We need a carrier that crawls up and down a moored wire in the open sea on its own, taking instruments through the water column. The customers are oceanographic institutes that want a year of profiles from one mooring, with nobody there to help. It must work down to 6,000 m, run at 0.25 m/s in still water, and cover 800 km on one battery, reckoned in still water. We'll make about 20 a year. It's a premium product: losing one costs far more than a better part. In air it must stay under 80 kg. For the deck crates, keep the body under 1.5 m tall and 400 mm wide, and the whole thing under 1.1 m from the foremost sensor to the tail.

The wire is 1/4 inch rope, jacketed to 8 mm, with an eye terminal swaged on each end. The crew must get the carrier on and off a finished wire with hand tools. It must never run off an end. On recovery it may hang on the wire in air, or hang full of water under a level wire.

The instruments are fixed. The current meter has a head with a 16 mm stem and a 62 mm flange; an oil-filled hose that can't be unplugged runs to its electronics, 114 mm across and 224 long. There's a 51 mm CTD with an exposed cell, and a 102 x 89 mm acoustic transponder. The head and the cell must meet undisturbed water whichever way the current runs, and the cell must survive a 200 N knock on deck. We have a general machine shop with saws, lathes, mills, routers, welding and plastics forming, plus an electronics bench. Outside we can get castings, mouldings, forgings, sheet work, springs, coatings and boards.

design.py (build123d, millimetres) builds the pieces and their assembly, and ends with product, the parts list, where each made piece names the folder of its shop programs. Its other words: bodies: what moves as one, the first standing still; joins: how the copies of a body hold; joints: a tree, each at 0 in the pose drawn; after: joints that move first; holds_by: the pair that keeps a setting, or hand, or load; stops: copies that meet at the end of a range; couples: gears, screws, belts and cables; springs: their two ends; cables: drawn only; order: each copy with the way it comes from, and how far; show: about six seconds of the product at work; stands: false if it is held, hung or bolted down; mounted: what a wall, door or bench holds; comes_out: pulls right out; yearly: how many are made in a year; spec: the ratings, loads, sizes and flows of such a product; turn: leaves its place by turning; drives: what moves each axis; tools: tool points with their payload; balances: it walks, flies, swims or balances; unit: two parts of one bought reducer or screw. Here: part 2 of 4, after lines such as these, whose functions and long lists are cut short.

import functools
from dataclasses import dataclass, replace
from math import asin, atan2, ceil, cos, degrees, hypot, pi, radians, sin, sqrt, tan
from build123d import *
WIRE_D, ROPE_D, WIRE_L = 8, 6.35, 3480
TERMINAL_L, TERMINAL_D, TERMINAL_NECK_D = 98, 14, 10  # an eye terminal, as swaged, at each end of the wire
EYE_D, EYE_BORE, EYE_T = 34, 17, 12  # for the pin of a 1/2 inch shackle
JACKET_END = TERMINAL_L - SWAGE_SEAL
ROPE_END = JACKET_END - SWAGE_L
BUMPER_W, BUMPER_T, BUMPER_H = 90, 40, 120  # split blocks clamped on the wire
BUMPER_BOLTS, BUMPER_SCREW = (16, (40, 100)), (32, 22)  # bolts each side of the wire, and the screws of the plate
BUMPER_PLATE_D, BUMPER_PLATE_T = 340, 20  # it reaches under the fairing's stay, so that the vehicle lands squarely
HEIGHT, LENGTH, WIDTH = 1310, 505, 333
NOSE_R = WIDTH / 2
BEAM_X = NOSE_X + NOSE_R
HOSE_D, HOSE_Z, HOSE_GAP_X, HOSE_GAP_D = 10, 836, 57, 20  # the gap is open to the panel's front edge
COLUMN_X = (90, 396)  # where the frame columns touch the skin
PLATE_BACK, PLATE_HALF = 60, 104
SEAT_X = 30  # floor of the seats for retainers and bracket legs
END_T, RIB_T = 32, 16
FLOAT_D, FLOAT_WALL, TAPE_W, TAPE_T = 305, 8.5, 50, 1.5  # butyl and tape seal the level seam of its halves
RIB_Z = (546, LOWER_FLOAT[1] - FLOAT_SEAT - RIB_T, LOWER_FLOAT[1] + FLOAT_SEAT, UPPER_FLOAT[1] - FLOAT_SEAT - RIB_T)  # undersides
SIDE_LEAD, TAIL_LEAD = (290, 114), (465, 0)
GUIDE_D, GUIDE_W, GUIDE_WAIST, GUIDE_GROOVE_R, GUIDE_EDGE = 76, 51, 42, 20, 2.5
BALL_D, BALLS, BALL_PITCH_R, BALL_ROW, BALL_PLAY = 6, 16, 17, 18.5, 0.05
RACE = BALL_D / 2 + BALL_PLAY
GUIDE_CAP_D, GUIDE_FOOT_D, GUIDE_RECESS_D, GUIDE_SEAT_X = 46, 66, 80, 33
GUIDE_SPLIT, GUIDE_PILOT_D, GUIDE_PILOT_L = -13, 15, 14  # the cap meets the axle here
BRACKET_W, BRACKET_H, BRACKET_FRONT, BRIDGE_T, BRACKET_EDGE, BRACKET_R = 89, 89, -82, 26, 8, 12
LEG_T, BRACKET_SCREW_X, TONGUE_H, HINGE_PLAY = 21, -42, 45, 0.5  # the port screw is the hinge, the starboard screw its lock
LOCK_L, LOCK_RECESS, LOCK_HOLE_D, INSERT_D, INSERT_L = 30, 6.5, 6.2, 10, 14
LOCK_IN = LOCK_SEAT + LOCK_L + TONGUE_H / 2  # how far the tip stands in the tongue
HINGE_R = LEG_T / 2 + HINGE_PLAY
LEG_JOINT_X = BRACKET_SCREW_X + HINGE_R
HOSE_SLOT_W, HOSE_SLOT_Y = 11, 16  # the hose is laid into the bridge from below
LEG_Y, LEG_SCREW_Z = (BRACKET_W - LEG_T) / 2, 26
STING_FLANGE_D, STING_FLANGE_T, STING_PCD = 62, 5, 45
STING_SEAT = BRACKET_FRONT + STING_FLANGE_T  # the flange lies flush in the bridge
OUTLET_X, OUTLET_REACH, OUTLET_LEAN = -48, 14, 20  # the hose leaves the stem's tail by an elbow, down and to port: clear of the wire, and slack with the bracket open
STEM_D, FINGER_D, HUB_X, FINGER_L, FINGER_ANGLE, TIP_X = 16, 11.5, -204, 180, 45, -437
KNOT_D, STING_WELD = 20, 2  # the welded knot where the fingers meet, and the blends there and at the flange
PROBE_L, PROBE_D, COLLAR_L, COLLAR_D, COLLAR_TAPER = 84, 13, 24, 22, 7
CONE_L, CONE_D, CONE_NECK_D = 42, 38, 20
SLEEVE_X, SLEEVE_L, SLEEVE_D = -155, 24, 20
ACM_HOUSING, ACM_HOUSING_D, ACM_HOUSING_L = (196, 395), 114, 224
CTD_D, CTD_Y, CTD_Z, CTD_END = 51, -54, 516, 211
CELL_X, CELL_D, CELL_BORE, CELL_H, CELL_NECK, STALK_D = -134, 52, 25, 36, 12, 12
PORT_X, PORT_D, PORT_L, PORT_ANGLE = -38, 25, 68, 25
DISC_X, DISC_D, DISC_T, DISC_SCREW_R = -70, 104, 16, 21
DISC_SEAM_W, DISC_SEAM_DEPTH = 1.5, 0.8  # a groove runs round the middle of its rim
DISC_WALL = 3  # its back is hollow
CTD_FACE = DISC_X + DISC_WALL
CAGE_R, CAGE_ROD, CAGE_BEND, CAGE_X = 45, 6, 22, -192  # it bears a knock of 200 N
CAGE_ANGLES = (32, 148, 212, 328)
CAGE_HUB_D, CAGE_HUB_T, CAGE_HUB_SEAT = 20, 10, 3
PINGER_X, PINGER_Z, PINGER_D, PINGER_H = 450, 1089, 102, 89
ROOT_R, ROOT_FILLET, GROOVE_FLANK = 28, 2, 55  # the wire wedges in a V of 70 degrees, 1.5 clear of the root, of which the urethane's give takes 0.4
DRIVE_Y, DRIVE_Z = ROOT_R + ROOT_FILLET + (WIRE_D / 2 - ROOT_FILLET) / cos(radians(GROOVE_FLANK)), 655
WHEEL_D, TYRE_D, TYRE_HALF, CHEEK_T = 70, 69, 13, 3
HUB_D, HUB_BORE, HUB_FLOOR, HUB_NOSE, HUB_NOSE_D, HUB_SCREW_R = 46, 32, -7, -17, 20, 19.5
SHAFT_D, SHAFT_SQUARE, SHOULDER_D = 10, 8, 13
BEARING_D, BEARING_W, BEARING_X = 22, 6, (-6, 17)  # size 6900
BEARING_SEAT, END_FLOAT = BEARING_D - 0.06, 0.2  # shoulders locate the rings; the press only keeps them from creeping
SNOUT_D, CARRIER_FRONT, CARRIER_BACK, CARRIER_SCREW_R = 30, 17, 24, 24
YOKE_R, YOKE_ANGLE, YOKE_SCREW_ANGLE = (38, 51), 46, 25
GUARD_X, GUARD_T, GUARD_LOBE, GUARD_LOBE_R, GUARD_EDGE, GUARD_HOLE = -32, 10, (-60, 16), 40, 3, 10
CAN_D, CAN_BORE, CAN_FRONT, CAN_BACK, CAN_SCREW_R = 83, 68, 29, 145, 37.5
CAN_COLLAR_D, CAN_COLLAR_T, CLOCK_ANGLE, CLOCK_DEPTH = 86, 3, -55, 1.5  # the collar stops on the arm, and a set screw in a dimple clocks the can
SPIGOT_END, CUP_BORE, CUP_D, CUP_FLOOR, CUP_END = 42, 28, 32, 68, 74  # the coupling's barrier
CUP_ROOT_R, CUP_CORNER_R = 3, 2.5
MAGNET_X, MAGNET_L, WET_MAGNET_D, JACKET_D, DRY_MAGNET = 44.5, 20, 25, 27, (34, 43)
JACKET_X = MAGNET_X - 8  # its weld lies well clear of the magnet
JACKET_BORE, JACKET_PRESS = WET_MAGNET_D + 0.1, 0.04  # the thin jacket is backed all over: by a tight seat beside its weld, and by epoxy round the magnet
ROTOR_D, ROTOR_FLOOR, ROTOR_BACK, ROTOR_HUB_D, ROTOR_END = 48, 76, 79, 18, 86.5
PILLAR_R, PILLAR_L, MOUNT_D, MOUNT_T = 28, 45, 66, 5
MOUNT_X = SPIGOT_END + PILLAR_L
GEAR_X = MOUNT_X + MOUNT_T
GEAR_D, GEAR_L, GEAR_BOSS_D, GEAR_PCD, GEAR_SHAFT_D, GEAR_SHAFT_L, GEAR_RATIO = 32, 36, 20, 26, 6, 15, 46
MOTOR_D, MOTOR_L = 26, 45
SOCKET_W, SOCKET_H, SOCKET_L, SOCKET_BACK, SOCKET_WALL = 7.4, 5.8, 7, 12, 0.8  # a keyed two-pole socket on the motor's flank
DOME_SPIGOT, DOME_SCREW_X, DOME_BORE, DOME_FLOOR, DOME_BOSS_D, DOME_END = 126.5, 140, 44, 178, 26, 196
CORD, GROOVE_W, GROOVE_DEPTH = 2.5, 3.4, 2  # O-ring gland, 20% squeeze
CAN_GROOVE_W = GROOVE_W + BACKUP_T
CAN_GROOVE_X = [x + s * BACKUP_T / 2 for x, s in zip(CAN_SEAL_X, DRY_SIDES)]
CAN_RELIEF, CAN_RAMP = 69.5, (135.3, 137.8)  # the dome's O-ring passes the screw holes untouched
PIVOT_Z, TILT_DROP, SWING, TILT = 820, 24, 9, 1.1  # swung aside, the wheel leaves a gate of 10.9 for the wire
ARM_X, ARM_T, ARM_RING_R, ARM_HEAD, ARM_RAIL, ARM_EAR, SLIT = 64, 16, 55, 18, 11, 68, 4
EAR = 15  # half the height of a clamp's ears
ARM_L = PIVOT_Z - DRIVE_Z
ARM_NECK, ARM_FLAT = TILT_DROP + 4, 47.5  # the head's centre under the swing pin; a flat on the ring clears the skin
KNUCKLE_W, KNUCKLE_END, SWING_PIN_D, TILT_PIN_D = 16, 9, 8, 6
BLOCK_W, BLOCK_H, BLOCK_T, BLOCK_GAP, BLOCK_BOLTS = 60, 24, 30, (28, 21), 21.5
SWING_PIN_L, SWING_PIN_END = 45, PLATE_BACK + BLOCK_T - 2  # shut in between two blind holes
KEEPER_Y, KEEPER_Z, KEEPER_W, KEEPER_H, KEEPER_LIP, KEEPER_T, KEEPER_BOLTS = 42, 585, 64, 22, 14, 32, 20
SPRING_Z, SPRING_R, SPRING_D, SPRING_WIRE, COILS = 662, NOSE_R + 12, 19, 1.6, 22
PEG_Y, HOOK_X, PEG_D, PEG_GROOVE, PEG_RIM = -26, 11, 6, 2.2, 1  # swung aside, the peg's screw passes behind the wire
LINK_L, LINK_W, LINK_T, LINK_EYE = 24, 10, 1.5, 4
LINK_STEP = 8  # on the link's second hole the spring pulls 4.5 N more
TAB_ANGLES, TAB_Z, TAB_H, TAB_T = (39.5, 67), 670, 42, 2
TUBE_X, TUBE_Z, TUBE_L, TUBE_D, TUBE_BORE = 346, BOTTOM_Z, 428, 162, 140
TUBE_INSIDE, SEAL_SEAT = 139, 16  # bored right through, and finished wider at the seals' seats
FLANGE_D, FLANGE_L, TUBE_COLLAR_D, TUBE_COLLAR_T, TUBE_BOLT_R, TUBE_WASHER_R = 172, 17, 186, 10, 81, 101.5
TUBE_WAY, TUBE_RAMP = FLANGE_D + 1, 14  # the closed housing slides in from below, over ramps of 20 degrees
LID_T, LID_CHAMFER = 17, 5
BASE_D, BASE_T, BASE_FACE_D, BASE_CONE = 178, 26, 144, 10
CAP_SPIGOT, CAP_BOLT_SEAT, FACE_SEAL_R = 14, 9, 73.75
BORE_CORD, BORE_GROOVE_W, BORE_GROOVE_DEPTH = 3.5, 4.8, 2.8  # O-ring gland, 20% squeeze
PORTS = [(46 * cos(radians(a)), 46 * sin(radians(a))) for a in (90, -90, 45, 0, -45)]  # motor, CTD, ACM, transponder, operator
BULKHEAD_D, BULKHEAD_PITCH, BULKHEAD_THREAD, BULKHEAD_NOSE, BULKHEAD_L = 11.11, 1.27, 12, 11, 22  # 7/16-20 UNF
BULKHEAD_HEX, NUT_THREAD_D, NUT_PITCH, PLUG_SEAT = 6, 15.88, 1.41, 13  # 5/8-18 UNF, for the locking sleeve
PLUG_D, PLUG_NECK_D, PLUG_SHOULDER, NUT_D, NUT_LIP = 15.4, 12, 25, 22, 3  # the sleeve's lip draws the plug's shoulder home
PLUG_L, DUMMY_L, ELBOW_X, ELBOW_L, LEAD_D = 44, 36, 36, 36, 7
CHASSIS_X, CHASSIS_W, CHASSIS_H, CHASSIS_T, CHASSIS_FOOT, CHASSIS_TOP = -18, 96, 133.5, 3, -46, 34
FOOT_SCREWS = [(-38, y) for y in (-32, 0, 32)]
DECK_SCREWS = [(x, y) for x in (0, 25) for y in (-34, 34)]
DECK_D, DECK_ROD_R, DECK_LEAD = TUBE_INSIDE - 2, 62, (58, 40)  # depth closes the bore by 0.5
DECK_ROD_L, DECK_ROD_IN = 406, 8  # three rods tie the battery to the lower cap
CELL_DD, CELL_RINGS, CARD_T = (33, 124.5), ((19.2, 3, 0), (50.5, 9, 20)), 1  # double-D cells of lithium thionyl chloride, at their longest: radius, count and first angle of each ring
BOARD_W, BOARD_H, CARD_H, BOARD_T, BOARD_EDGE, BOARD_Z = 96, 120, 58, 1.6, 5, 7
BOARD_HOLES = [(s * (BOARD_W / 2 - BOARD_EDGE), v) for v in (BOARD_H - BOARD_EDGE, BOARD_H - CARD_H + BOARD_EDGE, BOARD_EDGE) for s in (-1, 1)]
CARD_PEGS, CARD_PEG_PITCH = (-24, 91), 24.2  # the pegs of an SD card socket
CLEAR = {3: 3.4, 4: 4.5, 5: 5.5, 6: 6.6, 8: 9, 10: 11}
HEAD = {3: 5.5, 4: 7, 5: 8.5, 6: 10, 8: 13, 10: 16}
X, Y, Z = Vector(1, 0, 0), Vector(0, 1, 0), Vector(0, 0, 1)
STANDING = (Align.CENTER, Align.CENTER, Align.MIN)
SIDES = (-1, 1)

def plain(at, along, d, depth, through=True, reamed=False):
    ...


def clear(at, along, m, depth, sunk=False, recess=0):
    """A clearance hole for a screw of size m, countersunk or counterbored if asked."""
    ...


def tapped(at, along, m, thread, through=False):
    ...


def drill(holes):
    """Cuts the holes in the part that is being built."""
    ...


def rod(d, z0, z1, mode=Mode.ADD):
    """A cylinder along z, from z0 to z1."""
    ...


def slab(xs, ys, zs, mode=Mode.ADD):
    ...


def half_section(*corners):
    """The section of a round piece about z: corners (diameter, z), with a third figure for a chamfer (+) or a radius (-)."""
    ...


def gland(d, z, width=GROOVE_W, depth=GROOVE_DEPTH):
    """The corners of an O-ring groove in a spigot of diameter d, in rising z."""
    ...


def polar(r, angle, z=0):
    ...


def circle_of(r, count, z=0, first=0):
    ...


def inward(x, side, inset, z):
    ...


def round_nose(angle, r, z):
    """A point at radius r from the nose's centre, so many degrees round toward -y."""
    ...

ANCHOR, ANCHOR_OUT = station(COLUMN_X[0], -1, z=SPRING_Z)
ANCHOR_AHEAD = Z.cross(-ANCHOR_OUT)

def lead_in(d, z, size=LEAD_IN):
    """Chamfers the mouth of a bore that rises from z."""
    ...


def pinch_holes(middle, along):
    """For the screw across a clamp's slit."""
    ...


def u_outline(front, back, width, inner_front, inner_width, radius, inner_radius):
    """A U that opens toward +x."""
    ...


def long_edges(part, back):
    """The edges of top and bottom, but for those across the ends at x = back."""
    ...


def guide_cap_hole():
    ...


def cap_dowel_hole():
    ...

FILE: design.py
def make_guide_cap():
    stem, race, tip, pilot = 2 * (BALL_PITCH_R - RACE), -BALL_ROW - RACE, GUIDE_SPLIT + GUIDE_PILOT_L, GUIDE_PILOT_D - 0.1
    with BuildPart() as cap:
        revolve(half_section(
            (0, -GUIDE_W / 2), (GUIDE_CAP_D, -GUIDE_W / 2), (GUIDE_CAP_D, race), (stem, race, -BALL_D / 2), (stem, GUIDE_SPLIT, 0.5),
            (pilot, GUIDE_SPLIT), (pilot, tip, 0.5), (0, tip)), Axis.Z)
        drill([guide_cap_hole(), cap_dowel_hole()])
    return cap.part


def leg_holes():
    """The leg lies flat: x aft, y up. Its tongue takes the hinge screw right through, or the lock screw's tip from below."""
    lock = replace(plain((BRACKET_SCREW_X, -TONGUE_H / 2, 0), Y, LOCK_HOLE_D, LOCK_IN + 1.5, False), sink=LOCK_HOLE_D + 1.5)
    return [*(tapped((SEAT_X, s * LEG_SCREW_Z, 0), -X, 6, 24) for s in SIDES), clear((BRACKET_SCREW_X, TONGUE_H / 2, 0), -Y, 4, TONGUE_H), lock]


def make_bracket_leg():
    lock = leg_holes()[-1]
    with BuildPart() as leg:
        slab((LEG_JOINT_X, SEAT_X), (-BRACKET_H / 2, BRACKET_H / 2), (-LEG_T / 2, LEG_T / 2))
        fillet(leg.edges().filter_by(Axis.X), BRACKET_EDGE)
        with BuildSketch(Plane.XZ):  # the tongue, round about its screw
            SlotCenterPoint((LEG_JOINT_X, 0), (BRACKET_SCREW_X, 0), LEG_T)
        extrude(amount=TONGUE_H / 2, both=True)
        drill(leg_holes())
        with Locations(Plane(lock.at + lock.along * lock.depth, z_dir=lock.along)):  # the drill's point
            Cone(lock.d / 2, 0, 0.3 * lock.d, align=STANDING, mode=Mode.SUBTRACT)
    return leg.part


def bridge_screw_holes():
    """For the hinge screw's head, from above; the lock's insert, from below; and the hinge screw's thread."""
    cheek = (BRACKET_H - TONGUE_H) / 2
    insert = replace(tapped((BRACKET_SCREW_X, LEG_Y, -BRACKET_H / 2), Z, INSERT_D, cheek, True), recess=(HEAD[6] + 1, LOCK_RECESS))
    return [clear((BRACKET_SCREW_X, -LEG_Y, BRACKET_H / 2), -Z, 4, cheek, recess=4.5), insert, tapped((BRACKET_SCREW_X, -LEG_Y, -TONGUE_H / 2), -Z, 4, 15)]


def bridge_face_holes():
    flange = [tapped((STING_SEAT, p.X, p.Y), X, 6, 16.5) for p in circle_of(STING_PCD / 2, 4)]
    return [plain((STING_SEAT, 0, 0), X, STEM_D + 0.5, BRIDGE_T - STING_FLANGE_T), *flange]


def flange_recess():
    with BuildSketch(Plane.YZ.offset(BRACKET_FRONT)) as recess:
        Circle(STING_FLANGE_D / 2 + 0.2)
    return recess.sketch


def bridge_outline(back=LEG_JOINT_X):
    return u_outline(BRACKET_FRONT, back, BRACKET_W, BRACKET_FRONT + BRIDGE_T, BRACKET_W - 2 * LEG_T, BRACKET_R, 9)


def knuckle_corners():
    """What is cut from the port cheeks, to round them about the hinge."""
    with BuildSketch() as corners:
        with Locations((BRACKET_SCREW_X, -LEG_Y)):
            Rectangle(LEG_T, 2 * LEG_T, align=(Align.MIN, Align.CENTER))
            Circle(LEG_T / 2, mode=Mode.SUBTRACT)
    return corners.sketch


def hose_slot():
    """From the stem's bore, between the flange's screws, down through the bridge's edge."""
    knee = (HOSE_SLOT_Y, -HOSE_SLOT_Y)
    with BuildSketch(Plane.YZ.offset(BRACKET_FRONT)) as slot:
        SlotCenterPoint((knee[0] / 2, knee[1] / 2), knee, HOSE_SLOT_W)
        SlotCenterPoint((HOSE_SLOT_Y, (knee[1] - BRACKET_H / 2) / 2), knee, HOSE_SLOT_W)
    return slot.sketch


def make_bracket_bridge():
    with BuildPart() as bridge:
        extrude(bridge_outline(), BRACKET_H / 2, both=True)
        fillet(long_edges(bridge, LEG_JOINT_X), BRACKET_EDGE)
        extrude(knuckle_corners(), BRACKET_H, both=True, mode=Mode.SUBTRACT)
        slab((BRACKET_SCREW_X - HINGE_R, 0), (-BRACKET_W, BRACKET_W), (-TONGUE_H / 2 - 0.1, TONGUE_H / 2 + 0.1), Mode.SUBTRACT)
        extrude(hose_slot(), BRACKET_SCREW_X - BRACKET_FRONT, dir=X, mode=Mode.SUBTRACT)
        extrude(flange_recess(), STING_FLANGE_T, dir=X, mode=Mode.SUBTRACT)
        drill(bridge_screw_holes() + bridge_face_holes())
    return bridge.part


# ================================================================ CTD guard
def disc_screw_holes():
    return [clear((s * DISC_SCREW_R, 0, DISC_X), Z, 4, DISC_WALL, sunk=True) for s in SIDES]


def disc_holes():
    rods = [plain(polar(CAGE_R, a, DISC_X), Z, CAGE_ROD + 0.1, DISC_WALL) for a in CAGE_ANGLES]
    return [*disc_screw_holes(), *rods, plain((0, DISC_SCREW_R, DISC_X), Z, 5, DISC_WALL)]


def disc_slot():
    """Open downward, so that the guard slides over the cell's stalk."""
    with BuildSketch(Plane.XY.offset(DISC_X)) as slot:
        SlotCenterPoint((0, -DISC_D / 4), (0, 0), STALK_D + 0.5)
    return slot.sketch


def make_cage_disc():
    back, hollow = DISC_X + DISC_T, DISC_D - 2 * DISC_WALL
    with BuildPart() as disc:
        revolve(half_section(
            (0, DISC_X), (DISC_D, DISC_X, -2), *gland(DISC_D, DISC_X + DISC_T / 2, DISC_SEAM_W, DISC_SEAM_DEPTH), (DISC_D, back, -2), (hollow, back, 0.3), (hollow, CTD_FACE), (0, CTD_FACE)), Axis.Z)
        extrude(disc_slot(), DISC_T, dir=Z, mode=Mode.SUBTRACT)
        drill(disc_holes())
    return disc.part


def make_cage_rod():
    with BuildPart() as bar:
        with BuildLine(Plane.XZ) as path:
            FilletPolyline((CAGE_R, CTD_FACE), (CAGE_R, CAGE_X), (CAGE_HUB_D / 2 - CAGE_HUB_SEAT, CAGE_X), radius=CAGE_BEND)
        with BuildSketch(Plane((CAGE_R, 0, CTD_FACE))):
            Circle(CAGE_ROD / 2)
        sweep(path=path.wire())
    return bar.part


def cage_hub_holes():
    return [plain(polar(CAGE_HUB_D / 2, a), -polar(1, a), CAGE_ROD + 0.1, CAGE_HUB_SEAT, False) for a in CAGE_ANGLES]


def make_cage_hub():
    half = CAGE_HUB_T / 2
    with BuildPart() as hub:
        revolve(half_section((0, -half), (CAGE_HUB_D, -half), (CAGE_HUB_D, half, -1), (0, half)), Axis.Z)
        drill(cage_hub_holes())
        with Locations([Plane(h.at + h.along * h.depth, z_dir=h.along) for h in cage_hub_holes()]):  # the drill's point
            Cone(CAGE_ROD / 2 + 0.05, 0, 0.3 * CAGE_ROD, align=STANDING, mode=Mode.SUBTRACT)
    return hub.part

# ================================================================ Drive unit
def make_tyre():
    apex = DRIVE_Y - WIRE_D / 2 / cos(radians(GROOVE_FLANK))
    mouth = (TYRE_D / 2 - apex) / tan(radians(GROOVE_FLANK))
    with BuildPart() as tyre:
        revolve(half_section(
            (HUB_D + 0.1, -TYRE_HALF), (TYRE_D, -TYRE_HALF), (TYRE_D, -mouth), (2 * apex, 0, -ROOT_FILLET), (TYRE_D, mouth), (TYRE_D, TYRE_HALF), (HUB_D + 0.1, TYRE_HALF)), Axis.Z)
    return tyre.part


def hub_holes():
    return [tapped(p, Z, 3, 8.5) for p in circle_of(HUB_SCREW_R, 3, -TYRE_HALF)]


def make_wheel_hub():
    back = TYRE_HALF + CHEEK_T
    with BuildPart() as hub:
        revolve(half_section(
            (0, HUB_NOSE), (HUB_NOSE_D - 0.1, HUB_NOSE, 0.5), (HUB_NOSE_D - 0.1, -TYRE_HALF), (HUB_D, -TYRE_HALF, 0.8), (HUB_D, TYRE_HALF), (WHEEL_D, TYRE_HALF),
            (WHEEL_D, back, 0.5), (HUB_BORE, back, 0.5), (HUB_BORE, HUB_FLOOR), (0, HUB_FLOOR)), Axis.Z)
        Box(SHAFT_SQUARE, SHAFT_SQUARE, WHEEL_D, mode=Mode.SUBTRACT)
        drill(hub_holes())
    return hub.part


def cheek_holes():
    return [clear(p, Z, 3, CHEEK_T, sunk=True) for p in circle_of(HUB_SCREW_R, 3, -TYRE_HALF - CHEEK_T)]


def make_wheel_cheek():
    with BuildPart() as cheek:
        rod(WHEEL_D, -TYRE_HALF - CHEEK_T, -TYRE_HALF)
        rod(HUB_NOSE_D, HUB_NOSE, 0, Mode.SUBTRACT)
        drill(cheek_holes())
    return cheek.part


SHAFT_TIP = HUB_NOSE + 0.5


def shaft_hole():
    return tapped((0, 0, SHAFT_TIP), Z, 4, 10)


def make_wheel_shaft():
    journal, shoulder, core, end = SHAFT_D - 0.01, BEARING_X[1] + BEARING_W, SHAFT_D - 0.1, MAGNET_X + MAGNET_L
    seat = JACKET_BORE + JACKET_PRESS
    with BuildPart() as shaft:
        revolve(half_section(
            (0, SHAFT_TIP), (journal, SHAFT_TIP, 0.4), (journal, shoulder), (SHOULDER_D, shoulder), (SHOULDER_D, JACKET_X - 2), (JACKET_D, JACKET_X - 2),
            (JACKET_D, JACKET_X), (seat, JACKET_X), (seat, MAGNET_X, 0.4), (core, MAGNET_X), (core, end, 0.5), (0, end)), Axis.Z)
        with BuildSketch(Plane.XY.offset(SHAFT_TIP)):
            Circle(SHAFT_D)
            Rectangle(SHAFT_SQUARE - 0.05, SHAFT_SQUARE - 0.05, mode=Mode.SUBTRACT)
        extrude(amount=HUB_FLOOR + 0.5 - SHAFT_TIP, mode=Mode.SUBTRACT)
        drill([shaft_hole()])
    return shaft.part


def make_jacket():
    floor, bore = MAGNET_X + MAGNET_L + 0.1, JACKET_BORE
    with BuildPart() as jacket:
        revolve(half_section((bore, JACKET_X, 0.4), (JACKET_D, JACKET_X), (JACKET_D, floor + 1), (0, floor + 1), (0, floor), (bore, floor)), Axis.Z)
    return jacket.part


def ring(bore, d, z0, z1):
    with BuildPart() as sleeve:
        rod(d, z0, z1)
        rod(bore, z0, z1, Mode.SUBTRACT)
    return sleeve.part


def make_bearing_spacer():
    return ring(SHAFT_D + 0.2, SHOULDER_D, BEARING_X[0] + BEARING_W, BEARING_X[1])


PEG = Vector(PEG_Y - DRIVE_Y, SPRING_Z - DRIVE_Z, CARRIER_FRONT)
YOKE_FRONT = GUARD_X + GUARD_T
YOKE_SCREWS = [polar(sum(YOKE_R) / 2, s * YOKE_SCREW_ANGLE) for s in SIDES]


def carrier_screw_holes():
    return [clear(p, Z, 4, CARRIER_BACK - CARRIER_FRONT, sunk=True) for p in circle_of(CARRIER_SCREW_R, 3, CARRIER_FRONT, 60)]


def carrier_holes():
    return [*carrier_screw_holes(), clear(PEG, Z, 4, CARRIER_BACK - CARRIER_FRONT), *(tapped(p + Z * YOKE_FRONT, Z, 4, 12) for p in YOKE_SCREWS)]


def yoke_outline():
    with BuildSketch() as outline:
        SlotArc(CenterArc((0, 0), sum(YOKE_R) / 2, 8 - YOKE_ANGLE, 2 * YOKE_ANGLE - 16, mode=Mode.PRIVATE), YOKE_R[1] - YOKE_R[0])
    return outline.sketch


def make_carrier():
    with BuildPart() as carrier:
        with BuildSketch(Plane.XY.offset(CARRIER_FRONT)) as flange:
            Circle(CAN_D / 2)
            add(yoke_outline())
            SlotCenterPoint((PEG.X / 2, PEG.Y), (PEG.X, PEG.Y), 14)
            fillet(flange.vertices().filter_by(lambda v: abs(hypot(v.X, v.Y) - CAN_D / 2) < 0.01), 5.5)
        extrude(amount=CARRIER_BACK - CARRIER_FRONT)
        with BuildSketch(Plane.XY.offset(YOKE_FRONT)):
            add(yoke_outline())
        extrude(amount=CARRIER_FRONT - YOKE_FRONT)
        rod(SNOUT_D, BEARING_X[0], CARRIER_FRONT)
        rod(CUP_BORE - 0.1, CARRIER_BACK, CARRIER_BACK + 2)  # pilot in the barrier
        rod(BEARING_D - 3, BEARING_X[0], CARRIER_BACK, Mode.SUBTRACT)
        rod(BEARING_SEAT, BEARING_X[0], BEARING_X[0] + BEARING_W + END_FLOAT, Mode.SUBTRACT)
        rod(BEARING_SEAT, BEARING_X[1], CARRIER_BACK + 2, Mode.SUBTRACT)
        drill(carrier_holes())
    return carrier.part


def hull_of(a, ra, b, rb):
    """Two circles and the band between their common tangents."""
    a, b = Vector(a), Vector(b)
    heading = degrees(atan2((b - a).Y, (b - a).X))
    spread = degrees(atan2(sqrt((b - a).length ** 2 - (ra - rb) ** 2), ra - rb))
    with BuildSketch() as hull:
        with BuildLine():
            far = CenterArc(b, rb, heading - spread, 2 * spread)
            near = CenterArc(a, ra, heading + spread, 360 - 2 * spread)
            Line(far @ 1, near @ 0)
            Line(near @ 1, far @ 0)
        make_face()
    return hull.sketch


def guard_screw_holes():
    return [clear(p + Z * GUARD_X, Z, 4, GUARD_T, sunk=True) for p in YOKE_SCREWS]


def guard_holes():
    return [*guard_screw_holes(), plain((0, 0, GUARD_X), Z, GUARD_HOLE, GUARD_T)]


def make_wheel_guard():
    with BuildPart() as guard:
        with BuildSketch(Plane.XY.offset(GUARD_X)):
            add(hull_of((0, 0), YOKE_R[1], GUARD_LOBE, GUARD_LOBE_R))
        extrude(amount=GUARD_T)
        fillet(guard.edges().group_by(Axis.Z)[0], GUARD_EDGE)
        drill(guard_holes())
    return guard.part


def barrier_screw_holes():
    return [clear(p, Z, 3, CAN_FRONT - CARRIER_BACK, sunk=True) for p in circle_of(CAN_SCREW_R, 4, CARRIER_BACK, 45)]


def barrier_wet_holes():
    return barrier_screw_holes() + [tapped(p, Z, 4, 8.2) for p in circle_of(CARRIER_SCREW_R, 3, CARRIER_BACK, 60)]


def barrier_dry_holes():
    return [tapped(p, -Z, 3, 7) for p in circle_of(PILLAR_R, 3, SPIGOT_END)]


def make_barrier():
    spigot = CAN_BORE - 0.08
    with BuildPart() as barrier:
        revolve(half_section(
            (CUP_BORE, CARRIER_BACK, 0.5), (CAN_D, CARRIER_BACK), (CAN_D, CAN_FRONT), (spigot, CAN_FRONT), *gland(spigot, CAN_GROOVE_X[0], CAN_GROOVE_W), (spigot, SPIGOT_END, 0.8),
            (CUP_D, SPIGOT_END, -CUP_ROOT_R), (CUP_D, CUP_END, 1), (0, CUP_END), (0, CUP_FLOOR), (CUP_BORE, CUP_FLOOR, -CUP_CORNER_R)), Axis.Z)
        drill(barrier_wet_holes() + barrier_dry_holes())
    return barrier.part


def can_front_holes():
    return [tapped(p, Z, 3, 8.5) for p in circle_of(CAN_SCREW_R, 4, CAN_FRONT, 45)]


def can_side_holes():
    return [clear(polar(CAN_D / 2, a, DOME_SCREW_X), -polar(1, a), 3, (CAN_D - CAN_RELIEF) / 2, sunk=True) for a in (0, 120, 240)]


def can_dimple():
    return plain(polar(CAN_D / 2, CLOCK_ANGLE, ARM_MIDDLE), -polar(1, CLOCK_ANGLE), 4.1, CLOCK_DEPTH, False)


def make_motor_can():
    collar = [(CAN_D, ARM_X - CAN_COLLAR_T), (CAN_COLLAR_D, ARM_X - CAN_COLLAR_T), (CAN_COLLAR_D, ARM_X), (CAN_D, ARM_X)]
    with BuildPart() as can:
        revolve(half_section(
            (CAN_BORE, CAN_FRONT, 0.8), (CAN_D, CAN_FRONT, 0.4), *collar, (CAN_D, CAN_BACK, 0.4), (CAN_RELIEF, CAN_BACK, 0.8), (CAN_RELIEF, CAN_RAMP[1]), (CAN_BORE, CAN_RAMP[0])), Axis.Z)
        drill([*can_front_holes(), *can_side_holes(), can_dimple()])
    return can.part


def dome_side_holes():
    return [tapped(polar(CAN_RELIEF / 2, a, DOME_SCREW_X), -polar(1, a), 3, 6.5) for a in (0, 120, 240)]


def dome_port():
    return tapped((0, 0, DOME_END), -Z, BULKHEAD_D, DOME_END - DOME_FLOOR, True)


def make_motor_dome():
    spigot, step, floor_d = CAN_BORE - 0.08, CAN_RELIEF - 0.2, DOME_BORE - 12
    with BuildPart() as dome:
        with Locations((0, 0, CAN_BACK)):
            Sphere(CAN_D / 2, arc_size1=0, align=STANDING)
        rod(DOME_BOSS_D, CAN_BACK, DOME_END)
        revolve(half_section(
            (0, DOME_SPIGOT), (spigot, DOME_SPIGOT, 0.8), *gland(spigot, CAN_GROOVE_X[1], CAN_GROOVE_W), (spigot, CAN_RAMP[0] + 0.3), (step, CAN_RAMP[1]), (step, CAN_BACK), (0, CAN_BACK)), Axis.Z)
        revolve(half_section((0, DOME_SPIGOT), (DOME_BORE, DOME_SPIGOT), (DOME_BORE, DOME_FLOOR - 10), (floor_d, DOME_FLOOR), (0, DOME_FLOOR)), Axis.Z, mode=Mode.SUBTRACT)
        drill([dome_port(), *dome_side_holes()])
    return dome.part


ROTOR_SCREW_X = (ROTOR_BACK + ROTOR_END) / 2


def rotor_hole():
    return tapped((ROTOR_HUB_D / 2, 0, ROTOR_SCREW_X), -X, 3, (ROTOR_HUB_D - GEAR_SHAFT_D) / 2 + 0.3, True)


def make_magnet_cup():
    mouth, step, bore = MAGNET_X + 0.5, MAGNET_X + 0.5 + MAGNET_L, DRY_MAGNET[1] + 0.1
    with BuildPart() as cup:
        revolve(half_section(
            (bore, mouth, 0.4), (ROTOR_D, mouth), (ROTOR_D, ROTOR_BACK, 0.5), (ROTOR_HUB_D, ROTOR_BACK), (ROTOR_HUB_D, ROTOR_END, 0.5), (GEAR_SHAFT_D, ROTOR_END),
            (GEAR_SHAFT_D, ROTOR_FLOOR), (CUP_D + 3, ROTOR_FLOOR), (CUP_D + 3, step), (bore, step)), Axis.Z)
        drill([rotor_hole()])
    return cup.part


def gear_screw_holes():
    return [clear(p, Z, 3, MOUNT_T, sunk=True) for p in circle_of(GEAR_PCD / 2, 4, MOUNT_X, 45)]


def mount_holes():
    return gear_screw_holes() + [clear(p, Z, 3, MOUNT_T) for p in circle_of(PILLAR_R, 3, MOUNT_X)]


def make_motor_mount():
    with BuildPart() as mount:
        rod(MOUNT_D, MOUNT_X, GEAR_X)
        rod(GEAR_SHAFT_D + 4, MOUNT_X, GEAR_X, Mode.SUBTRACT)
        rod(GEAR_BOSS_D + 0.05, GEAR_X - 2, GEAR_X, Mode.SUBTRACT)
        drill(mount_holes())
    return mount.part


# ================================================================ Drive hinge, drawn about the swing pin
ARM_MIDDLE = ARM_X + ARM_T / 2
ARM_RING = Vector(DRIVE_Y, -ARM_L)
CLAMP_SCREW = Vector(DRIVE_Y - ARM_EAR + 7, -ARM_L, ARM_MIDDLE)


def arm_holes():
    return [
        plain((-ARM_HEAD, -TILT_DROP, ARM_MIDDLE), X, TILT_PIN_D + 0.1, 2 * ARM_HEAD + 4),
        *pinch_holes(CLAMP_SCREW, Y),
        tapped(ARM_RING + polar(ARM_RING_R, CLOCK_ANGLE, ARM_MIDDLE), -polar(1, CLOCK_ANGLE), 4, ARM_RING_R - CAN_D / 2, True),
    ]


def make_drive_arm():
    with BuildPart() as arm:
        with BuildSketch(Plane.XY.offset(ARM_X)) as outline:
            add(hull_of(ARM_RING, ARM_RING_R, (0, -ARM_NECK), ARM_HEAD))
            with Locations(Location(ARM_RING + polar(ARM_FLAT, -SWING), -SWING)):
                Rectangle(ARM_RING_R, 2 * ARM_RING_R, align=(Align.MIN, Align.CENTER), mode=Mode.SUBTRACT)
            with Locations(ARM_RING):
                Rectangle(ARM_EAR, 2 * EAR, align=(Align.MAX, Align.CENTER))
            fillet(outline.vertices().filter_by(lambda v: abs(abs(v.Y + ARM_L) - EAR) < 0.01 and v.X > CLAMP_SCREW.X), 3)
            with BuildSketch(mode=Mode.SUBTRACT) as window:
                add(hull_of(ARM_RING, ARM_RING_R - ARM_RAIL, (6, -TILT_DROP - 32), 11))
                with Locations(ARM_RING):
                    Circle(ARM_RING_R, mode=Mode.SUBTRACT)
                fillet(window.vertices().filter_by(lambda v: v.Y < -ARM_L / 2), 4)
            with Locations(ARM_RING):
                Circle(CAN_D / 2, mode=Mode.SUBTRACT)
                Rectangle(2 * ARM_EAR, SLIT, align=(Align.MAX, Align.CENTER), mode=Mode.SUBTRACT)
            with Locations((0, -TILT_DROP)):
                RectangleRounded(KNUCKLE_W + 0.2, 2 * KNUCKLE_END + 14, 3, mode=Mode.SUBTRACT)
        extrude(amount=ARM_T)
        with Locations(ARM_RING):
            lead_in(CAN_D, ARM_X, 0.5)
        drill(arm_holes())
    return arm.part


KNUCKLE_X = (PLATE_BACK + 0.2, PLATE_BACK + BLOCK_GAP[1] - 0.2)


def knuckle_holes():
    return [
        plain((0, 0, KNUCKLE_X[1]), -Z, SWING_PIN_D + 0.05, KNUCKLE_X[1] - KNUCKLE_X[0], reamed=True),
        plain((-KNUCKLE_W / 2, -TILT_DROP, ARM_MIDDLE), X, TILT_PIN_D + 0.05, KNUCKLE_W, reamed=True),
        tapped((0, -TILT_DROP, KNUCKLE_X[1]), -Z, 4, KNUCKLE_X[1] - ARM_MIDDLE - TILT_PIN_D / 2 + 0.3, True),
    ]


def make_knuckle():
    with BuildPart() as knuckle:
        with BuildSketch(Plane.XY.offset(KNUCKLE_X[0])):
            with Locations((0, -TILT_DROP / 2)):
                RectangleRounded(KNUCKLE_W, TILT_DROP + 2 * KNUCKLE_END, 4)
        extrude(amount=KNUCKLE_X[1] - KNUCKLE_X[0])
        drill(knuckle_holes())
    return knuckle.part


def block_screw_holes():
    return [clear((s * BLOCK_BOLTS, 0, PLATE_BACK + BLOCK_T), -Z, 6, BLOCK_T, recess=7) for s in SIDES]


def block_pin_hole():
    return plain((0, 0, PLATE_BACK + BLOCK_GAP[1]), Z, SWING_PIN_D + 0.1, SWING_PIN_END - PLATE_BACK - BLOCK_GAP[1], False)


def make_pivot_block():
    with BuildPart() as block:
        slab((-BLOCK_W / 2, BLOCK_W / 2), (-BLOCK_H / 2, BLOCK_H / 2), (PLATE_BACK, PLATE_BACK + BLOCK_T))
        fillet(block.edges().filter_by(Axis.Z), 3)
        slab((-BLOCK_GAP[0] / 2, BLOCK_GAP[0] / 2), (-BLOCK_H, BLOCK_H), (PLATE_BACK, PLATE_BACK + BLOCK_GAP[1]), Mode.SUBTRACT)
        drill([*block_screw_holes(), block_pin_hole()])
    return block.part


def keeper_holes():
    return [clear((s * KEEPER_BOLTS, 0, PLATE_BACK + KEEPER_T), -Z, 6, KEEPER_T) for s in SIDES]


def make_keeper():
    top = KEEPER_H / 2 + KEEPER_LIP
    with BuildPart() as keeper:
        slab((-KEEPER_W / 2, KEEPER_W / 2), (-KEEPER_H / 2, top), (PLATE_BACK, PLATE_BACK + KEEPER_T))
        fillet(keeper.edges().filter_by(Axis.Z), 3)
        slab((-KEEPER_W, KEEPER_W), (KEEPER_H / 2, top), (PLATE_BACK, 2 * ARM_X + ARM_T - PLATE_BACK), Mode.SUBTRACT)
        drill(keeper_holes())
    return keeper.part


PEG_L = CARRIER_FRONT - HOOK_X + PEG_GROOVE / 2 + PEG_RIM


def make_spring_peg():
    """A bobbin for the spring's hook, standing on z = 0."""
    near, far = PEG_L - PEG_RIM - PEG_GROOVE, PEG_L - PEG_RIM
    with BuildPart() as peg:
        revolve(half_section((4.1, 0), (PEG_D + 3, 0), (PEG_D + 3, near), (PEG_D, near), (PEG_D, far), (PEG_D + 3, far), (PEG_D + 3, PEG_L), (4.1, PEG_L)), Axis.Z)
    return peg.part


ANCHOR_H = SPRING_R - NOSE_R - TAB_T - LINK_T / 2


def make_anchor_post():
    return ring(CLEAR[5], 10, 0, ANCHOR_H)


def make_spring_link():
    with BuildPart() as link:
        with BuildSketch():
            SlotCenterPoint((LINK_L / 2, 0), (0, 0), LINK_W)
            with Locations((0, 0), (LINK_STEP, 0)):
                Circle(CLEAR[5] / 2, mode=Mode.SUBTRACT)
            with Locations((LINK_L, 0)):
                Circle(LINK_EYE / 2, mode=Mode.SUBTRACT)
        extrude(amount=LINK_T)
    return link.part


def tab_hole():
    return clear(*inward(COLUMN_X[0], -1, -TAB_T, SPRING_Z - TAB_Z + TAB_H / 2), 5, TAB_T)


def make_spring_tab():
    with BuildPart() as tab:
        with BuildSketch():
            with Locations((BEAM_X, 0)):
                Circle(NOSE_R + TAB_T + 0.05)
                Circle(NOSE_R + 0.05, mode=Mode.SUBTRACT)
            Polygon((BEAM_X, 0), *(round_nose(a, WIDTH, 0) for a in TAB_ANGLES), align=None, mode=Mode.INTERSECT)
        extrude(amount=TAB_H)
        drill([tab_hole()])
    return tab.part


# ================================================================ Controller housing
def tube_holes(top):
    return [tapped(p, -Z if top else Z, 4, 9) for p in circle_of(TUBE_BOLT_R, 6, TUBE_L * top, 30)]


def make_controller_tube():
    band = RIB_Z[0] - TUBE_Z
    with BuildPart() as tube:
        revolve(half_section(
            (TUBE_BORE, 0, 1), (TUBE_COLLAR_D, 0, 0.5), (TUBE_COLLAR_D, TUBE_COLLAR_T), (FLANGE_D, TUBE_COLLAR_T), (FLANGE_D, END_T), (TUBE_D, END_T + TUBE_RAMP),
            (TUBE_D, band - TUBE_RAMP), (FLANGE_D, band), (FLANGE_D, band + RIB_T), (TUBE_D, band + RIB_T + TUBE_RAMP),
            (TUBE_D, TUBE_L - FLANGE_L - TUBE_RAMP), (FLANGE_D, TUBE_L - FLANGE_L), (FLANGE_D, TUBE_L, 1), (TUBE_BORE, TUBE_L, 1),
            (TUBE_BORE, TUBE_L - SEAL_SEAT), (TUBE_INSIDE, TUBE_L - SEAL_SEAT - 1), (TUBE_INSIDE, SEAL_SEAT + 1), (TUBE_BORE, SEAL_SEAT)), Axis.Z)
        drill(tube_holes(False) + tube_holes(True))
    return tube.part


def cap_bolt_holes(thick):
    return [clear(p, Z, 4, thick, recess=thick - CAP_BOLT_SEAT) for p in circle_of(TUBE_BOLT_R, 6, -thick, 30)]


def end_cap(thick, *outside):
    """The joint face on z = 0 and the spigot upward, each with its O-ring groove."""
    spigot = TUBE_BORE - 0.1
    seal = gland(spigot, CAP_SPIGOT / 2, BORE_GROOVE_W, BORE_GROOVE_DEPTH)
    revolve(half_section((0, -thick), *outside, (spigot, 0), *seal, (spigot, CAP_SPIGOT, 1), (0, CAP_SPIGOT)), Axis.Z)
    add(ring(2 * FACE_SEAL_R - GROOVE_W, 2 * FACE_SEAL_R + GROOVE_W, -GROOVE_DEPTH, 0), mode=Mode.SUBTRACT)
    drill(cap_bolt_holes(thick))


def make_upper_cap():
    with BuildPart() as cap:
        end_cap(LID_T, (FLANGE_D, -LID_T, LID_CHAMFER), (FLANGE_D, 0))
    return cap.part


def base_ports():
    """Five bulkhead connectors, and the relief valve in the middle."""
    return [tapped((x, y, -BASE_T), Z, BULKHEAD_D, BASE_T + CAP_SPIGOT, True) for x, y in (*PORTS, (0, 0))]


def base_chassis_holes():
    return [tapped((x, y, CAP_SPIGOT), -Z, 4, 8.5) for x, y in FOOT_SCREWS] + [tapped(p, -Z, 5, DECK_ROD_IN + 1.5) for p in circle_of(DECK_ROD_R, 3, CAP_SPIGOT)]


def jacking_holes():
    """Two M6 screws in these push the cap out of the tube"""
    return [replace(tapped(p, Z, 6, BASE_T, True), recess=(HEAD[4] + 1, BASE_T - CAP_BOLT_SEAT)) for p in circle_of(TUBE_BOLT_R, 2, -BASE_T)]


def make_lower_cap():
    with BuildPart() as cap:
        end_cap(BASE_T, (BASE_FACE_D, -BASE_T), (BASE_D, BASE_CONE - BASE_T), (BASE_D, 0))
        drill(base_ports() + base_chassis_holes() + jacking_holes())
    return cap.part


def chassis_tapped_holes():
    web = [tapped((CHASSIS_X, u, BOARD_Z + v), -X, 3, CHASSIS_T, True) for u, v in BOARD_HOLES]
    return web + [tapped((x, y, CHASSIS_H), -Z, 3, CHASSIS_T, True) for x, y in DECK_SCREWS]


def make_chassis():
    web, t = CHASSIS_X - CHASSIS_T / 2, CHASSIS_T
    with BuildPart() as chassis:
        with BuildSketch(Plane.XZ):
            with BuildLine():
                FilletPolyline((CHASSIS_FOOT, t / 2), (web, t / 2), (web, CHASSIS_H - t / 2), (CHASSIS_TOP, CHASSIS_H - t / 2), radius=2 * t)
            trace(line_width=t)
        extrude(amount=CHASSIS_W / 2, both=True)
        drill(chassis_tapped_holes() + [clear((x, y, t), -Z, 4, t) for x, y in FOOT_SCREWS])
    return chassis.part


def deck_screw_holes():
    return [clear((x, y, CHASSIS_T), -Z, 3, CHASSIS_T, sunk=True) for x, y in DECK_SCREWS]


def make_battery_plate():
    with BuildPart() as plate:
        with BuildSketch():
            Circle(DECK_D / 2)
            with PolarLocations(DECK_ROD_R, 3):
                Circle(CLEAR[5] / 2, mode=Mode.SUBTRACT)
            SlotCenterPoint(polar(DECK_D / 2, DECK_LEAD[1]), polar(*DECK_LEAD), 10, mode=Mode.SUBTRACT)  # the pack's leads lie in from the side
        extrude(amount=CHASSIS_T)
        drill(deck_screw_holes())
    return plate.part


def board(bottom, holes):
    with BuildPart() as pcb:
        with BuildSketch():
            with Locations((0, bottom)):
                Rectangle(BOARD_W, BOARD_H - bottom, align=(Align.CENTER, Align.MIN))
            with Locations(holes):
                Circle(1.6, mode=Mode.SUBTRACT)
        extrude(amount=BOARD_T)
    return pcb.part


def make_main_board():
    return board(0, BOARD_HOLES)


def make_processor_board():
    return board(BOARD_H - CARD_H, BOARD_HOLES[:4])


def make_storage_board():
    with BuildPart() as pcb:
        add(board(BOARD_H - CARD_H, BOARD_HOLES[:4]))
        drill([plain((CARD_PEGS[0], CARD_PEGS[1] + s * CARD_PEG_PITCH / 2, 0), Z, 1.5, BOARD_T) for s in SIDES])
    return pcb.part


# ================================================================ Mooring
def bumper_holes():
    return [clear((s * BUMPER_BOLTS[0], -y, BUMPER_T), -Z, 8, BUMPER_T - 0.5) for s in SIDES for y in BUMPER_BOLTS[1]]


def bumper_end_holes():
    return [tapped((s * BUMPER_SCREW[0], 0, BUMPER_SCREW[1]), -Y, 8, 28) for s in SIDES]


def make_bumper_half():
    """The wire runs along y; two halves draw together across a gap of 1."""
    with BuildPart() as half:
        slab((-BUMPER_W / 2, BUMPER_W / 2), (-BUMPER_H, 0), (0.5, BUMPER_T))
        with BuildSketch(Plane.XZ):
            Circle(WIRE_D / 2)
        extrude(amount=BUMPER_H, mode=Mode.SUBTRACT)
        drill(bumper_holes() + bumper_end_holes())
    return half.part


def bumper_plate_holes():
    return [clear((s * BUMPER_SCREW[0], t * BUMPER_SCREW[1], BUMPER_PLATE_T), -Z, 8, BUMPER_PLATE_T, sunk=True) for s in SIDES for t in SIDES]


def make_bumper_plate():
    """Slotted, so that it slips on the wire from the side."""
    with BuildPart() as plate:
        with BuildSketch():
            Circle(BUMPER_PLATE_D / 2)
            SlotCenterPoint((-BUMPER_PLATE_D / 2, 0), (0, 0), WIRE_D + 1, mode=Mode.SUBTRACT)
        extrude(amount=BUMPER_PLATE_T)
        drill(bumper_plate_holes())
    return plate.part


# ================================================================ Bought parts
def make_wire():
    with BuildPart() as wire:
        rod(ROPE_D, ROPE_END, WIRE_L - ROPE_END)
        rod(WIRE_D, JACKET_END, WIRE_L - JACKET_END)
    return wire.part


def make_wire_terminal():
    """It stands on its eye, and the wire enters from above."""
    with BuildPart() as terminal:
        with BuildSketch(Plane.XZ):
            with Locations((0, EYE_D / 2)):
                Circle(EYE_D / 2)
                Circle(EYE_BORE / 2, mode=Mode.SUBTRACT)
        extrude(amount=EYE_T / 2, both=True)
        neck = (EYE_D + EYE_BORE) / 2 + 1
        revolve(half_section(
            (0, neck), (TERMINAL_NECK_D, neck), (TERMINAL_D, EYE_D + 1), (TERMINAL_D, TERMINAL_L, 0.3), (WIRE_D, TERMINAL_L), (WIRE_D, JACKET_END),
            (ROPE_D, JACKET_END), (ROPE_D, ROPE_END), (0, ROPE_END)), Axis.Z)
    return terminal.part


def make_float():
    with BuildPart() as ball:
        Sphere(FLOAT_D / 2)
        Sphere(FLOAT_D / 2 - FLOAT_WALL, mode=Mode.SUBTRACT)
    return ball.part


def make_float_tape():
    with BuildPart() as band:
        Sphere(FLOAT_D / 2 + TAPE_T)
        Box(2 * FLOAT_D, 2 * FLOAT_D, TAPE_W, mode=Mode.INTERSECT)
        Sphere(FLOAT_D / 2, mode=Mode.SUBTRACT)
    return band.part

def make_ball_row():
    with BuildPart() as row:
        add(ring(2 * BALL_PITCH_R - 1.6, 2 * BALL_PITCH_R + 1.6, -0.8, 0.8))
        with PolarLocations(BALL_PITCH_R, BALLS, 360 / BALLS / 2):
            Sphere(BALL_D / 2)
    return row.part


def sting_screw_holes():
    return [clear(p, Z, 6, STING_FLANGE_T) for p in circle_of(STING_PCD / 2, 4, BRACKET_FRONT)]


FINGERS = [Plane((0, 0, HUB_X), z_dir=polar(sin(radians(FINGER_ANGLE)), a, -cos(radians(FINGER_ANGLE)))) for a in (0, 90, 180, 270)]
OUTLET = Plane((0, 0, OUTLET_X), z_dir=polar(1, 270 - OUTLET_LEAN))


def make_acm_sting():
    tail = OUTLET_X + STEM_D / 2
    knot = [(FINGER_D + 0.5, HUB_X - 34), (KNOT_D, HUB_X - 22, -10), (KNOT_D, HUB_X + 3, -6), (STEM_D, HUB_X + 8)]
    with BuildPart() as sting:
        revolve(half_section(
            (0, TIP_X + CONE_L), (FINGER_D + 0.5, TIP_X + CONE_L), *knot, (STEM_D, BRACKET_FRONT, -STING_WELD),
            (STING_FLANGE_D, BRACKET_FRONT, 1), (STING_FLANGE_D, STING_SEAT), (STEM_D, STING_SEAT), (STEM_D, tail, 1), (0, tail)), Axis.Z)
        with Locations(FINGERS):
            rod(FINGER_D, 3, FINGER_L - PROBE_L)
        fillet(sting.edges().filter_by(GeomType.BSPLINE), STING_WELD)
        with Locations(OUTLET):
            rod(HOSE_D, 0, OUTLET_REACH)
        drill(sting_screw_holes())
    return sting.part


def make_acm_probe():
    root = FINGER_L - PROBE_L
    with BuildPart() as probe:
        revolve(half_section(
            (0, root), (PROBE_D, root), (COLLAR_D, root + COLLAR_TAPER, -3), (COLLAR_D, root + COLLAR_L, -3), (PROBE_D, root + COLLAR_L), (PROBE_D, FINGER_L, -1.5), (0, FINGER_L)), Axis.Z)
    return probe.part


def make_acm_cone():
    with BuildPart() as cone:
        revolve(half_section(
            (0, TIP_X), (CONE_D, TIP_X, 1), (CONE_D, TIP_X + 6), (CONE_NECK_D, TIP_X + 20, -8), (CONE_NECK_D, TIP_X + CONE_L - COLLAR_TAPER, -3), (PROBE_D, TIP_X + CONE_L), (0, TIP_X + CONE_L)), Axis.Z)
    return cone.part


def make_acm_sleeve():
    return ring(STEM_D, SLEEVE_D, SLEEVE_X - SLEEVE_L / 2, SLEEVE_X + SLEEVE_L / 2)


def instrument_port(at, along):
    return tapped(at, along, BULKHEAD_D, BULKHEAD_THREAD + 1)


def make_acm_housing():
    end = ACM_HOUSING_L / 2
    with BuildPart() as housing:
        rod(ACM_HOUSING_D, -end, end)
        chamfer(housing.edges().filter_by(GeomType.CIRCLE), 3)
        for s in SIDES:  # seams of the end caps
            add(ring(ACM_HOUSING_D - 1, ACM_HOUSING_D + 1, s * (end - 9), s * (end - 8)), mode=Mode.SUBTRACT)
        rod(20, end, end + 26)  # elbow for the oil-filled hose
        with Locations(Plane((0, 0, end + 16), z_dir=Y)):
            rod(12, 0, 30)
        drill([instrument_port((0, 0, -end), Z)])
    return housing.part


PORT_PLANE = Plane((0, 0, PORT_X), z_dir=polar(1, 180 - PORT_ANGLE))


def ctd_holes():
    return [instrument_port((0, 0, CTD_END), -Z), *(tapped((s * DISC_SCREW_R, 0, CTD_FACE), Z, 4, 8.5) for s in SIDES)]


def make_ctd_body():
    with BuildPart() as body:
        revolve(half_section((0, CELL_X + CELL_D / 2 + 4), (STALK_D, CELL_X + CELL_D / 2 + 4), (STALK_D, CTD_FACE), (CTD_D, CTD_FACE), (CTD_D, CTD_END, 2), (0, CTD_END)), Axis.Z)
        with Locations(PORT_PLANE):
            rod(PORT_D + 0.1, CTD_D / 2 - 4, CTD_D, Mode.SUBTRACT)
        drill(ctd_holes())
    return body.part


def make_ctd_cell():
    foot = CELL_X + CELL_D / 2 + 4
    with BuildPart() as cell:
        with Locations(Plane((0, 0, CELL_X), z_dir=Y)):
            rod(CELL_D, -CELL_H / 2, CELL_H / 2)
            rod(CELL_BORE, -CELL_H, CELL_H, Mode.SUBTRACT)
        fillet(cell.edges().filter_by(GeomType.CIRCLE), 3)
        revolve(half_section((0, foot - CELL_NECK), (CELL_H - 8, foot - CELL_NECK), (STALK_D + 4, foot, -2), (0, foot)), Axis.Z)
        fillet(cell.edges().filter_by(GeomType.BSPLINE), 3)
    return cell.part


def make_ctd_port():
    with BuildPart() as port:
        revolve(half_section((0, CTD_D / 2 - 4), (PORT_D, CTD_D / 2 - 4), (PORT_D, PORT_L, 2), (0, PORT_L)), Axis.Z)
    return port.part


def make_ctd_port_cap():
    with BuildPart() as cap:
        revolve(half_section((0, PORT_L), (PORT_D - 9, PORT_L), (PORT_D - 9, PORT_L + 4, -2), (0, PORT_L + 4)), Axis.Z)
    return cap.part


def pinger_port():
    return instrument_port((TAIL_LEAD[0] - PINGER_X, 0, 0), Z)


def make_transponder():
    with BuildPart() as pinger:
        revolve(half_section((0, 0), (PINGER_D, 0, 2), (PINGER_D, PINGER_H, -4), (0, PINGER_H)), Axis.Z)
        drill([pinger_port()])
    return pinger.part


def hexagon(across, z0, z1, mode=Mode.ADD):
    with BuildSketch(Plane.XY.offset(z0)) as outline:
        RegularPolygon(across / 2, 6, major_radius=False)
    extrude(outline.sketch, z1 - z0, mode=mode)


def make_bulkhead():
    with BuildPart() as body:
        rod(BULKHEAD_D, -BULKHEAD_THREAD, 0)
        hexagon(19, 0, BULKHEAD_HEX)
        rod(NUT_THREAD_D, BULKHEAD_HEX, PLUG_SEAT)
        rod(BULKHEAD_NOSE, PLUG_SEAT, BULKHEAD_L)
    return body.part


def make_relief_valve():
    with BuildPart() as valve:
        rod(BULKHEAD_D, -BULKHEAD_THREAD, 0)
        hexagon(19, 0, 6)
        rod(16, 6, 14)
    return valve.part


PLUG_BORE = 0.97 * BULKHEAD_NOSE
PLUG_CUP = [(PLUG_BORE, BULKHEAD_L), (PLUG_BORE, PLUG_SEAT), (PLUG_D, PLUG_SEAT, 0.5), (PLUG_D, PLUG_SHOULDER), (PLUG_NECK_D, PLUG_SHOULDER)]
NUT_MOUTH, NUT_END = BULKHEAD_HEX + 1, PLUG_SHOULDER + NUT_LIP


def make_plug(length=PLUG_L, way=LEAD_D + 0.1):
    """It stands on the bulkhead connector's shoulder; its lead runs in to the contacts."""
    with BuildPart() as plug:
        revolve(half_section(*PLUG_CUP, (PLUG_NECK_D, NUT_END + 2), (LEAD_D + 3, length), (way, length), (way, BULKHEAD_L)), Axis.Z)
    return plug.part


def make_elbow_plug():
    with BuildPart() as plug:
        revolve(half_section(*PLUG_CUP, (PLUG_NECK_D, ELBOW_X - 7), (PLUG_D, ELBOW_X - 7), (PLUG_D, ELBOW_X + 7, -1.5), (0, ELBOW_X + 7), (0, BULKHEAD_L)), Axis.Z)
        with Locations(Plane((0, 0, ELBOW_X), z_dir=X)):
            rod(LEAD_D + 3, 3, ELBOW_L)
            rod(LEAD_D + 0.2, -4, ELBOW_L, Mode.SUBTRACT)
    return plug.part


def make_locking_sleeve():
    """A fluted nut that is screwed on the bulkhead connector by hand."""
    lip = PLUG_NECK_D + 0.4
    with BuildPart() as sleeve:
        revolve(half_section((NUT_THREAD_D, NUT_MOUTH), (NUT_D, NUT_MOUTH, 0.5), (NUT_D, NUT_END, 1), (lip, NUT_END), (lip, PLUG_SHOULDER), (NUT_THREAD_D, PLUG_SHOULDER)), Axis.Z)
        with PolarLocations(NUT_D / 2 + 1, 8):
            rod(4, PLUG_SEAT, NUT_END, Mode.SUBTRACT)
    return sleeve.part


def make_battery():
    d, length = CELL_DD
    with BuildPart() as pack:
        with BuildSketch(*(Plane.XY.offset(k * (length + CARD_T)) for k in range(3))):
            Circle(DECK_D / 2 - 1)
            with PolarLocations(DECK_ROD_R, 3):
                Circle(3.5, mode=Mode.SUBTRACT)
            with Locations(polar(*DECK_LEAD)):
                Circle(4, mode=Mode.SUBTRACT)
        extrude(amount=CARD_T)
        with BuildSketch(*(Plane.XY.offset(CARD_T + k * (length + CARD_T)) for k in range(2))):
            for r, count, first in CELL_RINGS:
                with PolarLocations(r, count, first):
                    Circle(d / 2)
        extrude(amount=length)
    return pack.part


def gear_holes():
    return [tapped(p, Z, 3, 6) for p in circle_of(GEAR_PCD / 2, 4, GEAR_X, 45)]


def make_gearhead():
    end = GEAR_X + GEAR_L
    with BuildPart() as case:
        revolve(half_section(
            (GEAR_SHAFT_D + 0.06, GEAR_X - 1.8), (GEAR_BOSS_D, GEAR_X - 1.8), (GEAR_BOSS_D, GEAR_X), (GEAR_D, GEAR_X, 0.5), (GEAR_D, end, 0.5), (10, end),
            (10, end - 3), (GEAR_D - 6, end - 3), (GEAR_D - 6, GEAR_X + 10), (GEAR_SHAFT_D + 0.06, GEAR_X + 10)), Axis.Z)
        drill(gear_holes())
    return case.part


def make_gearhead_output():
    """The output shaft with its flat, and the three planet stages as one drum."""
    tip = GEAR_X - GEAR_SHAFT_L
    with BuildPart() as output:
        rod(GEAR_SHAFT_D - 0.02, tip, GEAR_X + 10.1)
        rod(GEAR_D - 6.2, GEAR_X + 10.1, GEAR_X + GEAR_L - 3.1)
        rod(6, GEAR_X + GEAR_L - 10, GEAR_X + GEAR_L, Mode.SUBTRACT)
        slab((GEAR_SHAFT_D / 2 - 0.5, GEAR_SHAFT_D), (-GEAR_SHAFT_D, GEAR_SHAFT_D), (tip, tip + 11), Mode.SUBTRACT)
    return output.part


MOTOR_X = GEAR_X + GEAR_L
MOTOR_END = MOTOR_X + MOTOR_L
SOCKET_X = MOTOR_END - SOCKET_BACK  # its mouth, which faces aft


def plug_outline(z, tight=0):
    """The socket's hollow, with its keyway; the plug is wider by tight."""
    with BuildSketch(Plane.XY.offset(z)) as outline:
        with Locations((0, (MOTOR_D + SOCKET_H) / 2)):
            Rectangle(SOCKET_W - 2 * SOCKET_WALL + tight, SOCKET_H - 2 * SOCKET_WALL)
            Rectangle(1, SOCKET_H / 2, align=(Align.CENTER, Align.MIN))
    return outline.sketch


def make_motor():
    with BuildPart() as motor:
        revolve(half_section(
            (3.06, MOTOR_X), (MOTOR_D, MOTOR_X), (MOTOR_D, MOTOR_END, -1), (0, MOTOR_END), (0, MOTOR_END - 1), (3.06, MOTOR_END - 1), (3.06, MOTOR_END - 6),
            (MOTOR_D - 4, MOTOR_END - 6), (MOTOR_D - 4, MOTOR_X + 4), (3.06, MOTOR_X + 4)), Axis.Z)
        slab((-SOCKET_W / 2, SOCKET_W / 2), (MOTOR_D / 2 - 1, MOTOR_D / 2 + SOCKET_H), (SOCKET_X - SOCKET_L, SOCKET_X))
        extrude(plug_outline(SOCKET_X), SOCKET_L - 2, dir=-Z, mode=Mode.SUBTRACT)
    return motor.part


def make_motor_plug():
    with BuildPart() as plug:
        extrude(plug_outline(SOCKET_X + 3, 0.06), SOCKET_L + 1, dir=-Z)
    return plug.part


def make_armature():
    with BuildPart() as armature:
        rod(3, MOTOR_X - 3, MOTOR_END - 1.1)
        rod(5.6, MOTOR_X - 9, MOTOR_X - 3)  # pinion
        rod(MOTOR_D - 5, MOTOR_X + 4.1, MOTOR_END - 6.1)
    return armature.part


HOOK_R = (SPRING_D - SPRING_WIRE) / 2
DRIVE_HOOK = Vector(HOOK_X, PEG_Y + PEG_D / 2 + SPRING_WIRE / 2, SPRING_Z)
LINK_HOOK = ANCHOR + ANCHOR_OUT * (SPRING_R - NOSE_R) + ANCHOR_AHEAD * (LINK_L + (LINK_EYE - SPRING_WIRE) / 2 - 0.1)
